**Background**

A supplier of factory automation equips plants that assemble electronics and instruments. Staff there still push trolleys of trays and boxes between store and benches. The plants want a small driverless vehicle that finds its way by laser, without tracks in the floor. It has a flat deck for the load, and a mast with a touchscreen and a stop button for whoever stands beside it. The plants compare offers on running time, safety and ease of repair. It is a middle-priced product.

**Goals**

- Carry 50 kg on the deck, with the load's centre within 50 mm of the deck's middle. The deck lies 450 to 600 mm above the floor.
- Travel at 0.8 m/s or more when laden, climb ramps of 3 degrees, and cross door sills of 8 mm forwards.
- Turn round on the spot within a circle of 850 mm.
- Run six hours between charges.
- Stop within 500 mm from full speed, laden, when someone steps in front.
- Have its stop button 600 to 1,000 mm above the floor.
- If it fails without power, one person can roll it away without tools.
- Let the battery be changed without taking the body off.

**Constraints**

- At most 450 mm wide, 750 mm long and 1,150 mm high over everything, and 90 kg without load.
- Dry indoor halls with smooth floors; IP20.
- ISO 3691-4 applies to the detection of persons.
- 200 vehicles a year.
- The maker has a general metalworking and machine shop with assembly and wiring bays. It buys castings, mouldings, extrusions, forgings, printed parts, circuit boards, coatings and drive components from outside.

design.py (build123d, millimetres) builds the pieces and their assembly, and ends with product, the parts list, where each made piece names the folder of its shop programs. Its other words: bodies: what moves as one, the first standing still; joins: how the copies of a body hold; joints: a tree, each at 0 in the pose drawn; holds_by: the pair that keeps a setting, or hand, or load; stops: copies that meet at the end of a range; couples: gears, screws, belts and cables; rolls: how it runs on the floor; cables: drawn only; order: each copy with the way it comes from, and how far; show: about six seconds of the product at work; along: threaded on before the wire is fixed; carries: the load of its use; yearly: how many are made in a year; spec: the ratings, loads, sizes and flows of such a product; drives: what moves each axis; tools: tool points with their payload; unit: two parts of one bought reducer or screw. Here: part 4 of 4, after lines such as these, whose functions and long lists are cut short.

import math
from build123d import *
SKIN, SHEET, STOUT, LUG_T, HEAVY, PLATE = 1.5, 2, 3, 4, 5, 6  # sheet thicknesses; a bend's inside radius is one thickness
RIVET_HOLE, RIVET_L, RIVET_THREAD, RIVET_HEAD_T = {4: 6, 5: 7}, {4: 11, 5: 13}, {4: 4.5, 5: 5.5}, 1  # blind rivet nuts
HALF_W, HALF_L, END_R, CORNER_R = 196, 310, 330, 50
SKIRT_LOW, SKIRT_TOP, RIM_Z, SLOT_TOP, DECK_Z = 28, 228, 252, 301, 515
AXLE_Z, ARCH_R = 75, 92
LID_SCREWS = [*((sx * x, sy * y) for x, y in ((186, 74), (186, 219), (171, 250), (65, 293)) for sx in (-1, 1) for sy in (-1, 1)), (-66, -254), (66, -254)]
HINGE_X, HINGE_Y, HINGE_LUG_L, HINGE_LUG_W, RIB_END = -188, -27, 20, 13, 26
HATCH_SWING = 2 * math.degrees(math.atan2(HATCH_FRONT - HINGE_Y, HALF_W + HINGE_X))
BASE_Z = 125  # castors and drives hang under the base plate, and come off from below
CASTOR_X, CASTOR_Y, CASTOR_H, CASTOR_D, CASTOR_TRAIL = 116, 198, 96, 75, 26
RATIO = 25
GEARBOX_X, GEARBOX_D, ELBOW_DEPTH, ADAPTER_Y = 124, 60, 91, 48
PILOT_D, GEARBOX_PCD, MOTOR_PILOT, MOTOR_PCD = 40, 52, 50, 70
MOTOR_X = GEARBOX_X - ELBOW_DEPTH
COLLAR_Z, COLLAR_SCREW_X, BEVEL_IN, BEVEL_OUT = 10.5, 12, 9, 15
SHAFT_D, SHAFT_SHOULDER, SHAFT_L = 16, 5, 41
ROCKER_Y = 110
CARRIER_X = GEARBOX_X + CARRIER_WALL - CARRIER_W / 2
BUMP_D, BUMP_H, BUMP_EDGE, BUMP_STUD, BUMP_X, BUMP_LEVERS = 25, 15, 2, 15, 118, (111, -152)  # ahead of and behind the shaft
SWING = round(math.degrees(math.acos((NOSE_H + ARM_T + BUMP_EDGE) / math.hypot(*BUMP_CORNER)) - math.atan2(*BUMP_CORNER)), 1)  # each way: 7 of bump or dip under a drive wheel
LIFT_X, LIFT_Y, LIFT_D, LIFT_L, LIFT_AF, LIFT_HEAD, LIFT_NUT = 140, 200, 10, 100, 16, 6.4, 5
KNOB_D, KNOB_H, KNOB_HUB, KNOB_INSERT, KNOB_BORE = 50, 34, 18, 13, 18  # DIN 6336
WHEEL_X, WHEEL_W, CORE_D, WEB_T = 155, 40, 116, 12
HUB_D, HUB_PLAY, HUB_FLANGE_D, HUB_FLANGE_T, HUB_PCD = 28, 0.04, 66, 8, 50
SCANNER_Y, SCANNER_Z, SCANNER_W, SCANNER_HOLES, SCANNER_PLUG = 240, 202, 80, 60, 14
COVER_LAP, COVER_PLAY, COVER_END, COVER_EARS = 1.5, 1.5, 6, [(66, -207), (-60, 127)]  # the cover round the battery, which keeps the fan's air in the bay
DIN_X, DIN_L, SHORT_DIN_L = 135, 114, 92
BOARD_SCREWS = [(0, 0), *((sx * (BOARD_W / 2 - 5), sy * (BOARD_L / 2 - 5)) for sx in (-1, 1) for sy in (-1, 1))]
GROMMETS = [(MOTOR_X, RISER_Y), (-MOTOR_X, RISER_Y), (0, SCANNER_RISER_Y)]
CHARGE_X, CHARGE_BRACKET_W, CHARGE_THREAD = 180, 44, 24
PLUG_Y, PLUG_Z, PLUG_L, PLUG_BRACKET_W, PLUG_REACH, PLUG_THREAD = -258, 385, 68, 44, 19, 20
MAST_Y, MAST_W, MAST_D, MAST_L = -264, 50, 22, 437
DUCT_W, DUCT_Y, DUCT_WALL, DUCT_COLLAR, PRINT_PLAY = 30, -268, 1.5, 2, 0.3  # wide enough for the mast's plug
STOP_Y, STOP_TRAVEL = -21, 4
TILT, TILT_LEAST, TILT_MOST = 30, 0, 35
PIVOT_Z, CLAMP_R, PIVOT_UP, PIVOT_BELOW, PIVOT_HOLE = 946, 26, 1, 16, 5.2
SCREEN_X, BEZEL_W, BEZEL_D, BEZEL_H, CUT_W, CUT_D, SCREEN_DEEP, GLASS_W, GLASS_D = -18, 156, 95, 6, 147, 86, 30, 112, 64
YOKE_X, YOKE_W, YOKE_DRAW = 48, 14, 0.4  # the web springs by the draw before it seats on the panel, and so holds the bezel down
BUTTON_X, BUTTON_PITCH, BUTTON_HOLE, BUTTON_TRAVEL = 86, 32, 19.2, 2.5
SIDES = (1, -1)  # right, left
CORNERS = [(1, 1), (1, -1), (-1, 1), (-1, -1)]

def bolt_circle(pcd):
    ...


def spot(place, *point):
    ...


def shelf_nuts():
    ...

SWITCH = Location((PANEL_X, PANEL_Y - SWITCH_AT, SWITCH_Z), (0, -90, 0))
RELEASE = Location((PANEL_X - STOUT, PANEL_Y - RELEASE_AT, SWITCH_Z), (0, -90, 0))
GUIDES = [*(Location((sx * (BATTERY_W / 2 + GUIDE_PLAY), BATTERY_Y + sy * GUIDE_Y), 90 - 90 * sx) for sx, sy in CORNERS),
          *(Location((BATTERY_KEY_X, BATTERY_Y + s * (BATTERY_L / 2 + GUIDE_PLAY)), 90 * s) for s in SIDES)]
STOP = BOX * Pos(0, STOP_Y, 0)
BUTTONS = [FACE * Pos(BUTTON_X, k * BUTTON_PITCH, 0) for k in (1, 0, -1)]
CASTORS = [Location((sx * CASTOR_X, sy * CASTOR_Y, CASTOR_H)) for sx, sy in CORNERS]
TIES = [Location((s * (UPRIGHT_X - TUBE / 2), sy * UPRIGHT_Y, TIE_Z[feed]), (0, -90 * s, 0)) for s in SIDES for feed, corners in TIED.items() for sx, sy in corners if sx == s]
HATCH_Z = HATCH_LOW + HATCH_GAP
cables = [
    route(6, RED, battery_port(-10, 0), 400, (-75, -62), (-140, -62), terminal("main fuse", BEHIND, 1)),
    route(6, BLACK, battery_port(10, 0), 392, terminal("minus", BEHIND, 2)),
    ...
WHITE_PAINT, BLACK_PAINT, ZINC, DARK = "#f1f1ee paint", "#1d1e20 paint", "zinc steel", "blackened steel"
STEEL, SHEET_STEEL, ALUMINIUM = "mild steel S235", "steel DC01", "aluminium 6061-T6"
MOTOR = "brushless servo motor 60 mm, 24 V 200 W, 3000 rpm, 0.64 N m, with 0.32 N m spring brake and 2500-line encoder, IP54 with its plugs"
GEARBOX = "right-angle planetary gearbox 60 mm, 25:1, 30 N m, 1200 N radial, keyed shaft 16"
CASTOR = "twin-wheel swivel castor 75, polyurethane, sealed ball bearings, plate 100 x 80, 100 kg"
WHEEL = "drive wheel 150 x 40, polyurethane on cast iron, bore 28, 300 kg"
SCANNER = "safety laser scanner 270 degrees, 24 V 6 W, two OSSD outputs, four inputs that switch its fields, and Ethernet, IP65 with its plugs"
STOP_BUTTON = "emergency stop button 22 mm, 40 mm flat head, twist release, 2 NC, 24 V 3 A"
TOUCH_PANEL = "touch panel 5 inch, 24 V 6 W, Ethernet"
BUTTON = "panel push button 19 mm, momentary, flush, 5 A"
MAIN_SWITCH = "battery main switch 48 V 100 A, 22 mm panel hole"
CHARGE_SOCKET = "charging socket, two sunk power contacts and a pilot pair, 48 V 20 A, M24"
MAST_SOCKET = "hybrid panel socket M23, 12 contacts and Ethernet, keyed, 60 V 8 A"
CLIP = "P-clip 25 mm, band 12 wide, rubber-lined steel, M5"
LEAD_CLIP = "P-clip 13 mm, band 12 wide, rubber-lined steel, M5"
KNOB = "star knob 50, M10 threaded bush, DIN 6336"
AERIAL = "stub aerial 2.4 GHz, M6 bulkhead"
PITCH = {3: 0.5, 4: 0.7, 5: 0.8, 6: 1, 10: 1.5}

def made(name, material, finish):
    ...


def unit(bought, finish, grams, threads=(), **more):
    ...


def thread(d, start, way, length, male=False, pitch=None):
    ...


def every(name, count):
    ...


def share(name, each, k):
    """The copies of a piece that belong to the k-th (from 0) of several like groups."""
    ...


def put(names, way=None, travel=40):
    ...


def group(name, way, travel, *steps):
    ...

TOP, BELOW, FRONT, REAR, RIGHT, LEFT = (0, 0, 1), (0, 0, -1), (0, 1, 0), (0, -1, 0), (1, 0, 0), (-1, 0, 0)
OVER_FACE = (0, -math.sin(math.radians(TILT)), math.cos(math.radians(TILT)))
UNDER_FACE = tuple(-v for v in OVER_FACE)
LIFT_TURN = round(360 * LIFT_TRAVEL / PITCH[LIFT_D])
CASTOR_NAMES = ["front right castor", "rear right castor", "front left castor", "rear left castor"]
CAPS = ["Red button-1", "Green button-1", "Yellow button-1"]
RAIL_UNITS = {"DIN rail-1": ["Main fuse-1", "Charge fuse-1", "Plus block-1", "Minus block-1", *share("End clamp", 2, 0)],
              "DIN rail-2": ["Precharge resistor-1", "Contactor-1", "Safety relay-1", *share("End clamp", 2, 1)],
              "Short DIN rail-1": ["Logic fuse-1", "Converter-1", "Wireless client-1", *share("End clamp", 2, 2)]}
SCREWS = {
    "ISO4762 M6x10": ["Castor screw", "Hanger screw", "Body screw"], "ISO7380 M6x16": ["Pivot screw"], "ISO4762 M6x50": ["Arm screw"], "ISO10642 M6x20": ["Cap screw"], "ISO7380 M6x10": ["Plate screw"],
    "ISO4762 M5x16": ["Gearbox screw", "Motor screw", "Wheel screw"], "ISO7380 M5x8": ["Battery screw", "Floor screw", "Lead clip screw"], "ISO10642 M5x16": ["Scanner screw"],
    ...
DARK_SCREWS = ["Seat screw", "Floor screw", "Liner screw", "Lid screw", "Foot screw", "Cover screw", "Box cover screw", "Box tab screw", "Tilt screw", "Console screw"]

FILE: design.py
def gearbox(k):
    return [*share("Gearbox housing", 1, k), *share("Gearbox bearing", 2, k), *share("Pinion bearing", 1, k), *share("Gearbox seal", 1, k)]


def motor(k):
    return [*share("Motor housing", 1, k), *share("Motor stator", 1, k), *share("Motor bearing", 2, k), *share("Motor brake", 1, k), *share("Motor encoder", 1, k)]


def lead_clip(k):
    return [f"Lead clip {name}-{k + 1}" for name in ("band", "liner", "washer", "screw")]


def drive_bodies(k, side):
    return {side + " carrier": [*share("Carrier", 1, k), *share("Bush", 2, k), *gearbox(k), *share("Gearbox screw", 4, k), *motor(k), *share("Motor screw", 4, k),
                                *share("Castor arm", 1, k), *share("Arm screw", 4, k), *share("Castor plate", 1, 2 * k), *share("Castor screw", 4, 2 * k),
                                f"{side.title()} lead arm-1", *share("Lead arm screw", 2, k), *lead_clip(k)],
            side + " lift screw": [f"Lift {name}-{k + 1}" for name in ("screw", "nut", "knob", "knob insert")],
            side + " wheel": [*(f"{name}-{k + 1}" for name in ("Gearbox output", "Key", "Hub", "Wheel core", "Tyre", "Hub cap", "Cap screw")), *share("Wheel screw", 4, k)],
            side + " rotor": [f"{name}-{k + 1}" for name in ("Motor rotor", "Gearbox input", "Collar screw")]}


def drive_joints(s, side):
    return [{"name": side + " suspension", "type": "hinge", "on": "frame", "moves": side + " carrier", "at": [s * CARRIER_X, ROCKER_Y, AXLE_Z], "axis": RIGHT, "range": [-SWING, SWING]},
            {"name": side + " lift screw", "type": "screw", "on": "frame", "moves": side + " lift screw", "at": [s * LIFT_X, LIFT_Y, BASE_Z], "axis": BELOW, "pitch": PITCH[LIFT_D],
             "range": [0, LIFT_TURN], "after": {side + " suspension": -SWING}},
            {"name": side + " wheel", "type": "hinge", "on": side + " carrier", "moves": side + " wheel", "at": [s * WHEEL_X, 0, AXLE_Z], "axis": LEFT},
            {"name": side + " rotor", "type": "hinge", "on": side + " carrier", "moves": side + " rotor", "at": [s * MOTOR_X, -ADAPTER_Y, AXLE_Z], "axis": FRONT}]


def castor_joints(place, name):
    axle = spot(place, 0, -CASTOR_TRAIL, CASTOR_D / 2 - CASTOR_H)
    end, side, _ = name.split()
    return [{"name": name, "type": "hinge", "on": side + " carrier" if end == "front" else "frame", "moves": name, "at": spot(place, 0, 0, 0), "axis": TOP},
            *[{"name": f"{name} wheel {i}", "type": "hinge", "on": name, "moves": f"{name} wheel {i}", "at": axle, "axis": LEFT} for i in (1, 2)]]


def castor_steps(k):
    return [put([f"Castor plate-{k + 1}", f"Castor fork-{k + 1}", *share("Castor wheel", 2, k)], BELOW, 100), put(share("Castor screw", 4, k), BELOW, 100)]


def clip_steps(k, way):
    band, liner, washer, screw = lead_clip(k)
    return [put([band, liner], way, 30), put(washer, way, 30), put(screw, way, 30)]


def rocker_steps(k, side):
    out, inward = (RIGHT, LEFT) if k == 0 else (LEFT, RIGHT)
    outer, inner = share("Bush", 2, k)
    return [put(f"Circlip-{k + 1}", out, 70), put(f"Pivot shim-{k + 1}", out, 70),
            *group(side + " rocker", out, 200, put(f"Carrier-{k + 1}"), put(outer, out), put(inner, inward),
                   put([*gearbox(k), f"Gearbox output-{k + 1}", f"Gearbox input-{k + 1}"], inward, 100), put(share("Gearbox screw", 4, k), out),
                   put([*motor(k), f"Motor rotor-{k + 1}"], REAR), put(share("Motor screw", 4, k), REAR, 120), put(f"Collar screw-{k + 1}", TOP),
                   put(f"Key-{k + 1}", BELOW if k == 0 else TOP), put(f"Castor arm-{k + 1}", TOP), put(share("Arm screw", 4, k), BELOW, 60), *castor_steps(2 * k),
                   put(f"{side.title()} lead arm-1", TOP, 60), put(share("Lead arm screw", 2, k), TOP), *clip_steps(k, REAR)),
            put(f"Pivot washer-{k + 1}", out), put(f"Pivot screw-{k + 1}", out)]


def wheel_steps(k, side):
    out, inward = (RIGHT, LEFT) if k == 0 else (LEFT, RIGHT)
    return [*group(side + " wheel and hub", out, 90, put([f"Wheel core-{k + 1}", f"Tyre-{k + 1}"]), put(f"Hub-{k + 1}", inward), put(share("Wheel screw", 4, k), inward)),
            put(f"Hub cap-{k + 1}", out), put(f"Cap screw-{k + 1}", out, 50), put(share("Skirt screw", 6, k), out)]


product = {
    "name": "Compact laser-guided vehicle with console mast",
    "yearly": 200,
    "pieces": {
        **made("Base plate", STEEL, BLACK_PAINT), **made("Tub wall", SHEET_STEEL, BLACK_PAINT), **made("Castor bridge", STEEL, BLACK_PAINT),
        **made("Upright", STEEL, BLACK_PAINT), **made("Upright cap", STEEL, BLACK_PAINT), **made("Cleat", STEEL, BLACK_PAINT), **made("Bridge plate", STEEL, BLACK_PAINT),
        **made("Battery guide", STEEL, BLACK_PAINT), **made("Scanner stand", STEEL, BLACK_PAINT), **made("Scanner seat", ALUMINIUM, BLACK_PAINT),
        **made("Floor bracket", STEEL, ZINC), **made("Slot floor", SHEET_STEEL, "#2b2c2e paint"), **made("Slot liner", SHEET_STEEL, BLACK_PAINT),
        **made("Carrier", ALUMINIUM, "anodised aluminium"), **made("Castor arm", STEEL, BLACK_PAINT), **made("Hanger", STEEL, BLACK_PAINT),
        **made("Pivot shaft", "hardened shaft steel", "ground steel"), **made("Pivot washer", STEEL, ZINC),
        **made("Hub", "alloy steel 42CrMo4", DARK), **made("Hub cap", ALUMINIUM, "anodised aluminium"),
        **made("Skirt", SHEET_STEEL, BLACK_PAINT), **made("Shell", SHEET_STEEL, WHITE_PAINT), **made("Deck flange", STEEL, WHITE_PAINT),
        **made("Deck rail", STEEL, WHITE_PAINT), **made("Crossmember", STEEL, WHITE_PAINT), **made("Mast pad", STEEL, WHITE_PAINT), **made("Lid", STEEL, WHITE_PAINT),
        **made("Hatch", SHEET_STEEL, WHITE_PAINT), **made("Shell lug", STEEL, WHITE_PAINT), **made("Hatch lug", STEEL, WHITE_PAINT), **made("Hatch rib", STEEL, WHITE_PAINT),
        **made("Catch plate", STEEL, WHITE_PAINT), **made("Foot plate", STEEL, WHITE_PAINT),
        **made("Electrical plate", "galvanised steel DX51D", ZINC), **made("Service panel", STEEL, BLACK_PAINT), **made("Charge bracket", STEEL, BLACK_PAINT),
        **made("Sounder bracket", STEEL, BLACK_PAINT), **made("Battery cover", "galvanised steel DX51D", ZINC), **made("IO board", "FR4", "green plastic"),
        **made("Mast", ALUMINIUM, WHITE_PAINT), **made("Mast cover", SHEET_STEEL, WHITE_PAINT), **made("Mast foot", ALUMINIUM, WHITE_PAINT),
        **made("Stop box", SHEET_STEEL, WHITE_PAINT), **made("Stop box back", STEEL, WHITE_PAINT), **made("Stop box strip", STEEL, WHITE_PAINT), **made("Stop box cover", SHEET_STEEL, WHITE_PAINT),
        **made("Console bracket", SHEET_STEEL, WHITE_PAINT), **made("Console back", STEEL, WHITE_PAINT), **made("Console housing", SHEET_STEEL, BLACK_PAINT),
        **made("Console lug", STEEL, BLACK_PAINT), **made("Screen yoke", "galvanised steel DX51D", ZINC),
        **made("Duct bush", "PA12", "black plastic"), **made("Outlet bush", "PA12", "black plastic"), **made("Plug bracket", "galvanised steel DX51D", ZINC),
        **made("Keep plate", STEEL, ZINC), **made("Right lead arm", STEEL, ZINC), **made("Left lead arm", STEEL, ZINC), **made("Lead post", STEEL, BLACK_PAINT),
        "Castor plate": unit(CASTOR, ZINC, 340),
        "Castor fork": unit(CASTOR, ZINC, 250),
        "Castor wheel": unit(CASTOR, "#3a3a3c rubber", 100),
        "Gearbox housing": unit(GEARBOX, "aluminium", 950, [*(thread(5, (x, y, 0), BELOW, 12) for x, y in bolt_circle(GEARBOX_PCD)),
                                                            *(thread(5, (x, -ADAPTER_Y, z - ELBOW_DEPTH), FRONT, 12) for x, z in bolt_circle(MOTOR_PCD))]),
        "Gearbox output": unit(GEARBOX, "steel", 590, [thread(6, (0, 0, SHAFT_L), BELOW, 16)]),
        "Gearbox input": unit(GEARBOX, "steel", 110, [thread(4, (COLLAR_SCREW_X, 0.5, COLLAR_Z), FRONT, 10)]),
        "Pinion bearing": unit(GEARBOX, "ground steel", 18),
        "Gearbox bearing": unit(GEARBOX, "ground steel", 37),
        "Gearbox seal": unit(GEARBOX, "black rubber", 5, material="rubber NBR"),
        "Motor housing": unit(MOTOR, BLACK_PAINT, 310),
        "Motor stator": unit(MOTOR, "copper", 380),
        "Motor rotor": unit(MOTOR, "steel", 300),
        "Motor bearing": unit(MOTOR, "ground steel", 30),
        "Motor brake": unit(MOTOR, ZINC, 330),
        "Motor encoder": unit(MOTOR, "black plastic", 60),
        "Wheel core": unit(WHEEL, BLACK_PAINT, 1300, [thread(5, (x, y, 0), TOP, WEB_T - 2) for x, y in bolt_circle(HUB_PCD)], material="cast iron"),
        "Tyre": unit(WHEEL, "#303032 rubber", 330, material="polyurethane"),
        "Key": unit("parallel key DIN6885 A 5 x 5 x 25, steel C45", "bright steel", 4.7, material="steel C45"),
        "Bush": unit("flanged sintered bush 20 x 26 x 20, flange 32 x 3", "bronze", 34, material="sintered bronze SINT-A50, oil-soaked"),
        "Bump stop": unit("rubber stop buffer 25 x 15, stud M6 x 15, 70 Shore A, 1200 N", "black rubber", 18, [thread(6, (0, 0, 0), TOP, BUMP_STUD, True)], material="rubber"),
        "Pivot shim": unit("shim ring 20 x 28 x 1, steel, DIN 988", "bright steel", 2.4),
        "Circlip": unit("shaft circlip DIN 471 20 x 1.2, groove 19 x 1.3", "blackened spring steel", 1.308, material="spring steel"),
        "Lift screw": {"bought": "ISO4017 M10x100", "finish": DARK},
        "Lift nut": {"bought": "ISO4035 M10", "finish": DARK},
        "Lift knob": unit(KNOB, "black plastic", 34.1, material="pa6, glass-filled"),
        "Lift knob insert": unit(KNOB, ZINC, 7.6, [thread(LIFT_D, (0, 0, 0), TOP, KNOB_BORE)], material=ZINC),
        "Hanger dowel": {"bought": "ISO2338 4x10"},
        "Battery": unit("lithium iron phosphate battery pack 25.6 V 60 Ah, steel case with handle, with protection board, thermistor and CAN gauge, 60 A, IP20 with its plug in or out", "#23262b paint", 14500),
        "Scanner housing": unit(SCANNER, BLACK_PAINT, 600, [thread(5, (sx * SCANNER_HOLES / 2, sy * SCANNER_HOLES / 2, 0), TOP, 8) for sx, sy in CORNERS]),
        "Scanner window": unit(SCANNER, "#15100f plastic", 200),
        "Scanner dowel": {"bought": "ISO2338 4x12"},
        "Fan": unit("axial fan 60 x 60 x 25, 24 V 2 W", "black plastic", 60),
        "Fan filter": unit("mesh dust filter for a 60 x 60 fan", "black plastic", 6),
        "Fan guard": unit("wire finger guard, 60 x 60", "chrome", 12),
        "Sounder": unit("warning sounder 66 x 66, 24 V 3 W, IP20 with its plug", "black plastic", 130),
        "Clinch nut": {"bought": "CLINCH M4"},
        **{name: unit(f"blind rivet nut M{d}, flat head, sheet 0.5-3, steel", ZINC, grams, [thread(d, (0, 0, RIVET_HEAD_T + RIVET_THREAD[d] - RIVET_L[d]), BELOW, RIVET_THREAD[d])], material=ZINC)
           for name, d, grams in (("Rivet nut", 4, 1.38), ("Clip nut", 5, 1.96))},
        "Clip band": unit(CLIP, ZINC, 9, material=ZINC, flexible=True),
        "Clip liner": unit(CLIP, "black rubber", 2.5, material="rubber", flexible=True),
        "Clip washer": {"bought": "ISO7089 M5"},
        "Lead clip band": unit(LEAD_CLIP, ZINC, 6.1, material=ZINC, flexible=True),
        "Lead clip liner": unit(LEAD_CLIP, "black rubber", 1.4, material="rubber", flexible=True),
        "Lead clip washer": {"bought": "ISO7089 M5"},
        "Feed tie": unit("push-mount cable tie 4.8 x 150, arrowhead for a 6.3 hole in 2 mm sheet, nylon, 220 N", "black plastic", 1, material="pa66"),
        "Base grommet": unit("rubber grommet for a 30 mm hole, 30 x 24, 6 mm panel", "black rubber", 5, material="rubber", flexible=True),
        "Standoff": {"bought": "STANDOFF M3x10"},
        "Grommet": unit("rubber grommet for a 40 mm hole, 40 x 32, 3 mm panel", "black rubber", 8, material="rubber", flexible=True),
        "Inlet grommet": unit("oval rubber grommet for a 60 x 22 slot, 3 mm panel", "black rubber", 5, material="rubber", flexible=True),
        "Computer": unit("fanless navigation computer 24 V 35 W, three Ethernet ports, two CAN ports and RS-485", "dark grey paint", 1300),
        "Servo drive": unit("dual servo drive 24 V, 2 x 15 A, 30 A peak, CAN, with safe torque off, encoder outputs and its own logic supply input", "#27477a paint", 450),
        **{name: unit(f"mounting rail EN 60715 35 x 7.5, {length} long", ZINC, round(length / 3)) for name, length in (("DIN rail", DIN_L), ("Short DIN rail", SHORT_DIN_L))},
        "End clamp": unit("end clamp for mounting rail, 5 wide", "grey plastic", 7),
        "Main fuse": unit("rail fuse holder with 40 A 14 x 51 DC fuse", "light grey plastic", 100),
        "Charge fuse": unit("rail fuse holder with 15 A 10 x 38 DC fuse", "light grey plastic", 60),
        "Logic fuse": unit("rail fuse holder with 10 A 10 x 38 DC fuse", "light grey plastic", 60),
        "Plus block": unit("rail distribution block 80 A, red", "red plastic", 70),
        "Minus block": unit("rail distribution block 80 A, blue", "blue plastic", 70),
        "Contactor": unit("DC contactor 50 A, coil 24 V 5 W, with mirror contact", "grey plastic", 350),
        "Precharge resistor": unit("rail resistor module 47 ohms, 25 W", "aluminium", 60),
        "Safety relay": unit("configurable safety relay 24 V 4 W, stop button and OSSD inputs, speed monitoring of two encoders, timed outputs, contacts 6 A", "yellow plastic", 300),
        "Converter": unit("isolated DC converter 18 to 33 V in, 24 V 120 W out", "aluminium", 480),
        "Wireless client": unit("wireless LAN client 24 V 6 W", "dark grey plastic", 250),
        "Main switch": unit(MAIN_SWITCH, "black plastic", 110, [thread(22, (0, 0, 0), TOP, 14, True, 1.5)]),
        "Main switch nut": unit(MAIN_SWITCH, "black plastic", 3, [thread(22, (0, 0, 0), TOP, 4, False, 1.5)]),
        "Main switch cam": unit(MAIN_SWITCH, "brass", 30),
        "Main switch knob": unit(MAIN_SWITCH, "red plastic", 12),
        **{name: unit(BUTTON, "stainless steel", 21.6, [thread(19, (0, 0, 0), BELOW, 16, True, 1)]) for name in ("Button body", "Brake release")},
        **{name: unit(BUTTON, "nickel", 4.2, [thread(19, (0, 0, -SHEET), BELOW, 3, False, 1)]) for name in ("Button nut", "Brake release nut")},
        "Brake release button": unit(BUTTON, "stainless steel", 3.6),
        "Red button": unit(BUTTON, "#c8282d plastic", 3.6),
        "Green button": unit(BUTTON, "#2c8a4a plastic", 3.6),
        "Yellow button": unit(BUTTON, "#e39a28 plastic", 3.6),
        "Charge socket": unit(CHARGE_SOCKET, "black plastic", 40, [thread(CHARGE_THREAD, (0, 0, 0), BELOW, 20, True, 1)]),
        "Charge socket nut": unit(CHARGE_SOCKET, "black plastic", 3, [thread(CHARGE_THREAD, (0, 0, 0), TOP, 4, False, 1)]),
        "Mast socket": unit(MAST_SOCKET, "nickel", 40, [thread(PLUG_THREAD, (0, 0, 0), BELOW, 14, True, 1.5), thread(23, (0, 0, 3), TOP, 12, True, 1)]),
        "Mast socket nut": unit(MAST_SOCKET, "nickel", 6, [thread(PLUG_THREAD, (0, 0, 0), TOP, 4, False, 1.5)]),
        "Mast plug": unit("hybrid cable plug M23, 12 contacts and Ethernet, keyed, 60 V 8 A", "nickel", 90, [thread(23, (0, 0, 5), TOP, 10, False, 1)]),
        "Tilt washer": {"bought": "DIN137 M5", "finish": DARK},
        "Magnet": unit("neodymium pot magnet 10 x 4.5, 25 N", "nickel", 2.5),
        "Dust flap": unit("self-adhesive EPDM Z section 30 x 16 x 2", "black rubber", 10, material="rubber EPDM"),
        "Hinge pin": unit("grooved pin ISO 8745 4 x 10, half-length taper grooves, steel", ZINC, 0.96, material="mild steel"),
        "Aerial": unit(AERIAL, "nickel", 5, [thread(6, (0, 0, 0), BELOW, 10, True, 0.75)]),
        "Aerial nut": unit(AERIAL, "nickel", 1, [thread(6, (0, 0, 0), TOP, 2.5, False, 0.75)]),
        "Aerial plug": unit("coaxial screw plug M6, crimped on its lead", "nickel", 3, [thread(6, (0, 0, 0), BELOW, 4.5, False, 0.75)]),
        "Stop button body": unit(STOP_BUTTON, "chrome", 30, [thread(22, (0, 0, 0), BELOW, 13, True, 1.5)]),
        "Stop button head": unit(STOP_BUTTON, "#c8141e plastic", 14),
        "Stop button nut": unit(STOP_BUTTON, "grey plastic", 4, [thread(22, (0, 0, 0), BELOW, 6, False, 1.5)]),
        "Stop button contacts": unit(STOP_BUTTON, "grey plastic", 28),
        "Touch panel": unit(TOUCH_PANEL, "#2a2b2d plastic", 260, [thread(4, (s * YOKE_X, 0, -SCREEN_DEEP), TOP, 8) for s in SIDES]),
        "USB socket": unit("panel socket USB type A with two ears, and a side lead with an angled plug, 5 V 0.5 A", "black plastic", 12),
        "USB stud": {"bought": "STUD M3x10", "finish": WHITE_PAINT},
        "USB nut": {"bought": "ISO4032 M3"},
        "Touch glass": unit(TOUCH_PANEL, "#77797c plastic", 40),
        **{name: {"bought": size, "finish": DARK if name in DARK_SCREWS else ZINC} for size, names in SCREWS.items() for name in names},
    },
    "bodies": {
        "frame": [],
        **drive_bodies(0, "right"), **drive_bodies(1, "left"),
        **{name: [f"Castor fork-{k + 1}"] for k, name in enumerate(CASTOR_NAMES)},
        **{f"{name} wheel {i}": [f"Castor wheel-{2 * k + i}"] for k, name in enumerate(CASTOR_NAMES) for i in (1, 2)},
        "hatch": ["Hatch-1", "Hatch lug-1", "Hatch rib-1", *every("Hinge pin", 2)],
        "stop button": ["Stop button head-1"], "main switch": ["Main switch cam-1", "Main switch knob-1"], "brake release": ["Brake release button-1"],
        "console": ["Console bracket-1", "Console back-1", "Inlet grommet-1", "Console housing-1", *every("Console lug", 4), *every("Console screw", 4), "Touch panel-1", "Touch glass-1",
                    "USB socket-1", *every("USB stud", 2), *every("USB nut", 2), *every("Screen yoke", 2), *every("Yoke screw", 2), *every("Button body", 3), *every("Button nut", 3)],
        **{cap[:-2].lower(): [cap] for cap in CAPS},
    },
    "joins": [  # The welds are MIG fillets and stitches, on the thin covers and the hatch TIG stitches; the console's bracket is spot welded.
        *[[name, "Base plate-1", "weld"] for name in ("Tub wall-1", "Scanner stand-1", "Lead post-1", *every("Upright", 4), *every("Castor bridge", 2), *every("Battery guide", len(GUIDES)))],
        *[[name, f"Upright-{k + 1}", "weld"] for k in range(4) for name in (f"Cleat-{k + 1}", f"Upright cap-{k + 1}", f"Bridge plate-{k // 2 + 1}")],
        *[[name, "Shell-1", "weld"] for name in ("Deck flange-1", "Catch plate-1", *every("Shell lug", 2))],
        *[[name, "Deck flange-1", "weld"] for name in ("Crossmember-1", "Mast pad-1", *every("Deck rail", 2))],
        *[[name, "Crossmember-1", "weld"] for name in every("Deck rail", 2)],
        ["Hatch lug-1", "Hatch-1", "weld"], ["Hatch rib-1", "Hatch-1", "weld"],
        ["Stop box back-1", "Stop box-1", "weld"], ["Stop box strip-1", "Stop box-1", "weld"], ["Console bracket-1", "Console back-1", "weld"],
        *[[name, "Console housing-1", "weld"] for name in every("Console lug", 4)],
        *[[name, f"Carrier-{k + 1}", "press"] for k in (0, 1) for name in share("Bush", 2, k)],
        *[[name, "Hanger-1", "press"] for name in every("Hanger dowel", 2)],
        *[[name, "Pivot shaft-1", "snap"] for name in every("Circlip", 2)],
        *[[f"Gearbox input-{k}", f"Motor rotor-{k}", "clamp"] for k in (1, 2)],
        ["Hinge pin-1", "Hatch lug-1", "press"], ["Hinge pin-2", "Hatch rib-1", "press"],
        *[[name, "Scanner seat-1", "press"] for name in every("Scanner dowel", 2)],
        *[[name, "Electrical plate-1", "press"] for name in (*every("Clinch nut", len(shelf_nuts())), *every("Standoff", len(BOARD_SCREWS)))],
        *[[name, "Electrical plate-1", "snap"] for name in every("Grommet", len(GROMMETS))],
        *[[name, "Base plate-1", "snap"] for name in every("Base grommet", 2)],
        *[[name, f"Upright-{1 + 2 * (tie.position.X < 0) + (tie.position.Y < 0)}", "snap"] for name, tie in zip(every("Feed tie", len(TIES)), TIES)],
        ["Inlet grommet-1", "Console back-1", "snap"], *[[name, "Console back-1", "press"] for name in every("USB stud", 2)],
        # A rivet nut's neck is folded to a collar behind the wall, and its knurl bites the hole; it is drawn unfolded
        *[[name, holder, "crimp"] for name, holder in zip(every("Rivet nut", 16) + every("Clip nut", 2), 12 * ["Tub wall-1"] + every("Upright", 4) + every("Upright", 2))],
        *[[name, rail, "snap"] for rail, names in RAIL_UNITS.items() for name in names],
        ["Main switch knob-1", "Main switch cam-1", "press"],
        ["Magnet-1", "Catch plate-1", "glue"], ["Dust flap-1", "Shell-1", "glue"], ["Outlet bush-1", "Mast-1", "glue"], ["Touch glass-1", "Touch panel-1", "glue"],
    ],
    "joints": [
        *drive_joints(1, "right"), *drive_joints(-1, "left"),
        *[joint for place, name in zip(CASTORS, CASTOR_NAMES) for joint in castor_joints(place, name)],
        {"name": "console tilt", "type": "hinge", "on": "frame", "moves": "console", "at": [0, MAST_Y, PIVOT_Z], "axis": RIGHT,
         "range": [TILT_LEAST - TILT, TILT_MOST - TILT], "holds_by": ["Tilt washer-3", "Console bracket-1"]},
        # The pot magnet holds the hatch shut; open, it swings freely on its upright pins
        {"name": "hatch", "type": "hinge", "on": "frame", "moves": "hatch", "at": [HINGE_X, HINGE_Y, HATCH_Z], "axis": BELOW, "range": [0, round(HATCH_SWING, 1)], "holds_by": "hand"},
        # The latches, detents and return springs of buttons and switch lie inside the bought units; red, green, yellow and the brake release spring back
        {"name": "stop button", "type": "slide", "on": "frame", "moves": "stop button", "at": spot(STOP, 0, 0, 0), "axis": BELOW, "range": [0, STOP_TRAVEL],
         "holds_by": ["Stop button head-1", "Stop button body-1"]},
        {"name": "main switch", "type": "hinge", "on": "frame", "moves": "main switch", "at": spot(SWITCH, 0, 0, 0), "axis": LEFT, "range": [0, 90],
         "holds_by": ["Main switch cam-1", "Main switch-1"]},
        {"name": "brake release", "type": "slide", "on": "frame", "moves": "brake release", "at": spot(RELEASE, 0, 0, 0), "axis": RIGHT, "range": [0, BUTTON_TRAVEL],
         "holds_by": ["Brake release button-1", "Brake release-1"]},
        *[{"name": cap[:-2].lower(), "type": "slide", "on": "console", "moves": cap[:-2].lower(), "at": spot(place, 0, 0, 0), "axis": UNDER_FACE, "range": [0, BUTTON_TRAVEL],
           "holds_by": [cap, body]} for cap, body, place in zip(CAPS, every("Button body", 3), BUTTONS)],
    ],
    "stops": [
        *[{"joint": side + " suspension", "at": at, "between": pair} for k, side in enumerate(("right", "left"))
          for at, pair in ((SWING, [f"Castor arm-{k + 1}", f"Bump stop-{2 * k + 1}"]), (-SWING, [f"Carrier-{k + 1}", f"Bump stop-{2 * k + 2}"]))],
        *[{"joint": side + " lift screw", "at": at, "between": [f"Lift screw-{k + 1}", other]} for k, side in enumerate(("right", "left"))
          for at, other in ((0, "Base plate-1"), (LIFT_TURN, f"Castor arm-{k + 1}"))],
        *[{"joint": "console tilt", "at": tilt - TILT, "between": ["Console bracket-1", "Tilt screw-3"]} for tilt in (TILT_LEAST, TILT_MOST)],
        {"joint": "hatch", "at": 0, "between": ["Hatch-1", "Catch plate-1"]}, {"joint": "hatch", "at": round(HATCH_SWING, 1), "between": ["Hatch-1", "Shell-1"]},
    ],
    "couples": [{"follows": side + " rotor", "drive": side + " wheel", "ratio": s * RATIO, "between": [f"Gearbox input-{k}", f"Gearbox output-{k}"], "unit": True}
                for k, s, side in ((1, 1, "right"), (2, -1, "left"))],
    # 0.64 N m and 3000 rpm through 25:1 at 90%; the drive limits the peak to twice the rated current, and the speed to 0.8 m/s.
    "drives": [{"joint": side + " wheel", "by": [f"Motor stator-{k}", f"Motor rotor-{k}"], "rated": 14, "peak": 28, "speed": 612, "brake": True} for k, side in ((1, "right"), (2, "left"))],
    "rolls": {"along": FRONT, "wheels": [["right wheel", "Tyre-1"], ["left wheel", "Tyre-2"],
                                         *[[f"{name} wheel {i}", f"Castor wheel-{2 * k + i}"] for k, name in enumerate(CASTOR_NAMES) for i in (1, 2)]]},
    "tools": [{"on": "Lid-1", "at": [0, 0, DECK_Z], "payload_kg": 50}],
    "carries": [{"on": ["Lid-1"], "newtons": 490}],
    "cables": cables,
    # Each weldment is drilled and coated before anything but the flush studs is screwed, pressed or glued to it, and the leads are laid as their units go in
    "order": [
        put("Base plate-1"), put(every("Castor bridge", 2), BELOW), put([*every("Battery guide", len(GUIDES)), "Scanner stand-1", "Lead post-1"], TOP),
        *[step for k, (side, out) in enumerate((("right", RIGHT), ("left", LEFT))) for step in
          group(side + " trestle", TOP, 60, put(f"Bridge plate-{k + 1}"), put(share("Upright", 2, k), LEFT if k == 0 else RIGHT), put(share("Cleat", 2, k), out), put(share("Upright cap", 2, k), TOP))],
        put("Tub wall-1", TOP, 480),
        put([*share("Rivet nut", 6, 0), *share("Rivet nut", 2, 6), *every("Clip nut", 2)], RIGHT, 100), put([*share("Rivet nut", 6, 1), *share("Rivet nut", 2, 7)], LEFT, 100),
        put([*every("Bump stop", 4), *every("Base grommet", 2)], BELOW, 120), *castor_steps(1), *castor_steps(3),
        put(every("Lift screw", 2), BELOW, 120), put(every("Lift nut", 2), TOP), *[put([f"Lift knob-{k}", f"Lift knob insert-{k}"], TOP) for k in (1, 2)],
        # With the wheels off and the motors' leads unplugged and unclipped, four screws let both rockers down out of the finished vehicle.
        *group("bogie", BELOW, 140, put("Hanger-1"), put(every("Hanger dowel", 2), TOP), put("Pivot shaft-1", RIGHT, 280),
               put("Keep plate-1", FRONT, 70), put(every("Keep screw", 2), RIGHT), *rocker_steps(0, "right"), *rocker_steps(1, "left")),
        put(every("Hanger screw", 4), BELOW, 120), *clip_steps(2, FRONT), *clip_steps(3, FRONT),
        put("Skirt-1", TOP, 480), *wheel_steps(0, "right"), *wheel_steps(1, "left"),

        *group("sounder", TOP, 200, put("Sounder bracket-1"), put("Sounder-1", FRONT), put(every("Sounder screw", 4), FRONT)),
        put(every("Sounder bracket screw", 2), TOP, 170),
        put(every("Floor bracket", 2), TOP), put("Rim screw-1", RIGHT), put("Rim screw-2", LEFT),
        *[{"put": [f"Slot floor-{k + 1}"], "path": [[0, 0, 5], [s * 200, 0, 0]]} for k, s in enumerate(SIDES)],
        put("Slot liner-1", RIGHT, 200), put(share("Liner screw", 2, 0), RIGHT, 90), put("Slot liner-2", LEFT, 200), put(share("Liner screw", 2, 1), LEFT, 90),
        put(every("Floor screw", 10), TOP),
        *group("electrics", TOP, 210, put("Electrical plate-1"),
               put([*every("Clinch nut", len(shelf_nuts())), *every("Standoff", len(BOARD_SCREWS))], BELOW), put(every("Grommet", len(GROMMETS)), TOP),
               put(["IO board-1", "Servo drive-1", *RAIL_UNITS, "Service panel-1", "Charge bracket-1", "Plug bracket-1"], TOP, 80),
               put([*every("Board screw", len(BOARD_SCREWS)), *every("Unit screw", len(shelf_nuts()) - len(COVER_EARS))[4:]], TOP, 60),
               put("Fan filter-1", TOP), put("Fan-1", TOP), put("Fan guard-1", TOP), put(every("Fan screw", 4), TOP),
               *[put(name, TOP) for names in RAIL_UNITS.values() for name in names],
               put(["Main switch-1", "Main switch cam-1"], RIGHT), put("Main switch nut-1", LEFT), put("Main switch knob-1", LEFT),
               put(["Brake release-1", "Brake release button-1"], LEFT, 50), put("Brake release nut-1", RIGHT, 50), put("Charge socket-1", RIGHT), put("Charge socket nut-1", LEFT, 30),
               put("Mast socket-1", TOP), put("Mast socket nut-1", BELOW, 30)),
        put(every("Plate screw", 4), TOP, 200),
        *group("scanner", TOP, 130, put("Scanner seat-1"), put(every("Scanner dowel", 2), BELOW), put(["Scanner housing-1", "Scanner window-1"], TOP), put(every("Scanner screw", 4), BELOW)),
        put(every("Seat screw", 4), TOP, 120),
        put("Computer-1", TOP), put(share("Unit screw", 4, 0), TOP, 60),
        *[put([f"Clip band-{k}", f"Clip liner-{k}"], RIGHT, 80) for k in (1, 2)], put(every("Clip washer", 2), RIGHT, 80), put(every("Clip screw", 2), RIGHT, 80),
        *[put(name, LEFT if tie.position.X > 0 else RIGHT, 20) for name, tie in zip(every("Feed tie", len(TIES)), TIES)],
        *group("upper body", TOP, 280, put("Deck flange-1"), put("Mast pad-1", BELOW), put(every("Deck rail", 2), BELOW), put("Crossmember-1", BELOW), put("Shell-1", BELOW, 300),
               put([*every("Shell lug", 2), "Catch plate-1"], RIGHT, 30), put("Magnet-1", RIGHT, 30), put("Dust flap-1", (0.4, 0.9, 0), 15),
               *group("hatch with lugs", LEFT, 100, put("Hatch-1"), put("Hatch lug-1", RIGHT), put("Hatch rib-1", TOP)),
               put("Hinge pin-1", TOP, 20), {"put": ["Hinge pin-2"], "path": [[0, 0, -20], [40, 0, 0], [0, 0, -260]]}),
        put(every("Body screw", 4), TOP, 60), put("Duct bush-1", TOP), put("Foot plate-1", TOP),
        # The plug hangs on the mast's leads: it goes through the deck just ahead of the mast, and a hand in the hatch screws it on
        {"put": ["Mast plug-1"], "path": [[0, 0, 20], [0, DUCT_Y - PLUG_Y, 0], [0, 0, 120]]},
        *group("mast", TOP, 40, put("Mast foot-1"), put("Mast-1", FRONT), put("Outlet bush-1", REAR), put(every("Splice screw", 4), FRONT),
               *group("stop box", REAR, 40, put("Stop box-1"), put("Stop box strip-1", BELOW), put("Stop box back-1", FRONT), put(["Stop button body-1", "Stop button head-1"], TOP),
                      put("Stop button nut-1", BELOW, 90), put("Stop button contacts-1", BELOW, 90)),
               put(every("Box screw", 2), FRONT), put("Stop box cover-1", BELOW, 70), put(every("Box cover screw", 2), BELOW), put(every("Box tab screw", 2), REAR),
               put("Mast cover-1", FRONT), put(every("Cover screw", 6), FRONT),
               *group("console", TOP, 80, put("Console back-1"), put("Console bracket-1", UNDER_FACE), put(every("USB stud", 2), UNDER_FACE),
                      put(["Inlet grommet-1", "USB socket-1"], OVER_FACE), put(every("USB nut", 2), OVER_FACE),
                      *group("console top", OVER_FACE, 60, put("Console housing-1"), put(every("Console lug", 4), UNDER_FACE),
                             *[put([body, cap], OVER_FACE, 50) for body, cap in zip(every("Button body", 3), CAPS)], put(every("Button nut", 3), UNDER_FACE, 60),
                             put(["Touch panel-1", "Touch glass-1"], OVER_FACE, 50), put(every("Screen yoke", 2), UNDER_FACE, 60), put(every("Yoke screw", 2), UNDER_FACE)),
                      put(every("Console screw", 4), UNDER_FACE)),
               *[put(every(name, 4)[k::2], way) for name in ("Tilt washer", "Tilt screw") for k, way in enumerate((RIGHT, LEFT))]),
        put(every("Foot screw", 4), TOP, 60),
        put("Battery-1", TOP, 400), put(every("Battery screw", 4), TOP, 400), put("Battery cover-1", TOP, 230), put(every("Battery cover screw", 2), TOP, 230),
        {"group": "lid with aerial", "steps": [put("Lid-1"), put("Aerial-1", TOP), put("Aerial nut-1", BELOW), put("Aerial plug-1", BELOW)]},
        {"put": ["@lid with aerial"], "path": [[0, 0, 25], [0, 80, 0], [0, 0, 40]]}, put(every("Lid screw", len(LID_SCREWS)), TOP),
    ],
    "show": [
        {"move": {"green button": BUTTON_TRAVEL}, "seconds": 0.3}, {"move": {"green button": 0}, "seconds": 0.2},
        {"move": {"roll": 700}, "seconds": 2},
        {"move": {"roll": 600, **{name: 180 for name in CASTOR_NAMES}}, "seconds": 0.8},
        {"move": {"roll": 0}, "seconds": 1.8},
        {"move": {"stop button": STOP_TRAVEL}, "seconds": 0.3},
        {"move": {"console tilt": -20, "hatch": 100}, "seconds": 1.2},
    ],
    "spec": {"size": [2 * HALF_W, None, 1033], "grams": 85500, "volts": 25.6, "watts": 130, "run_hours": 6, "ip": 20},
}
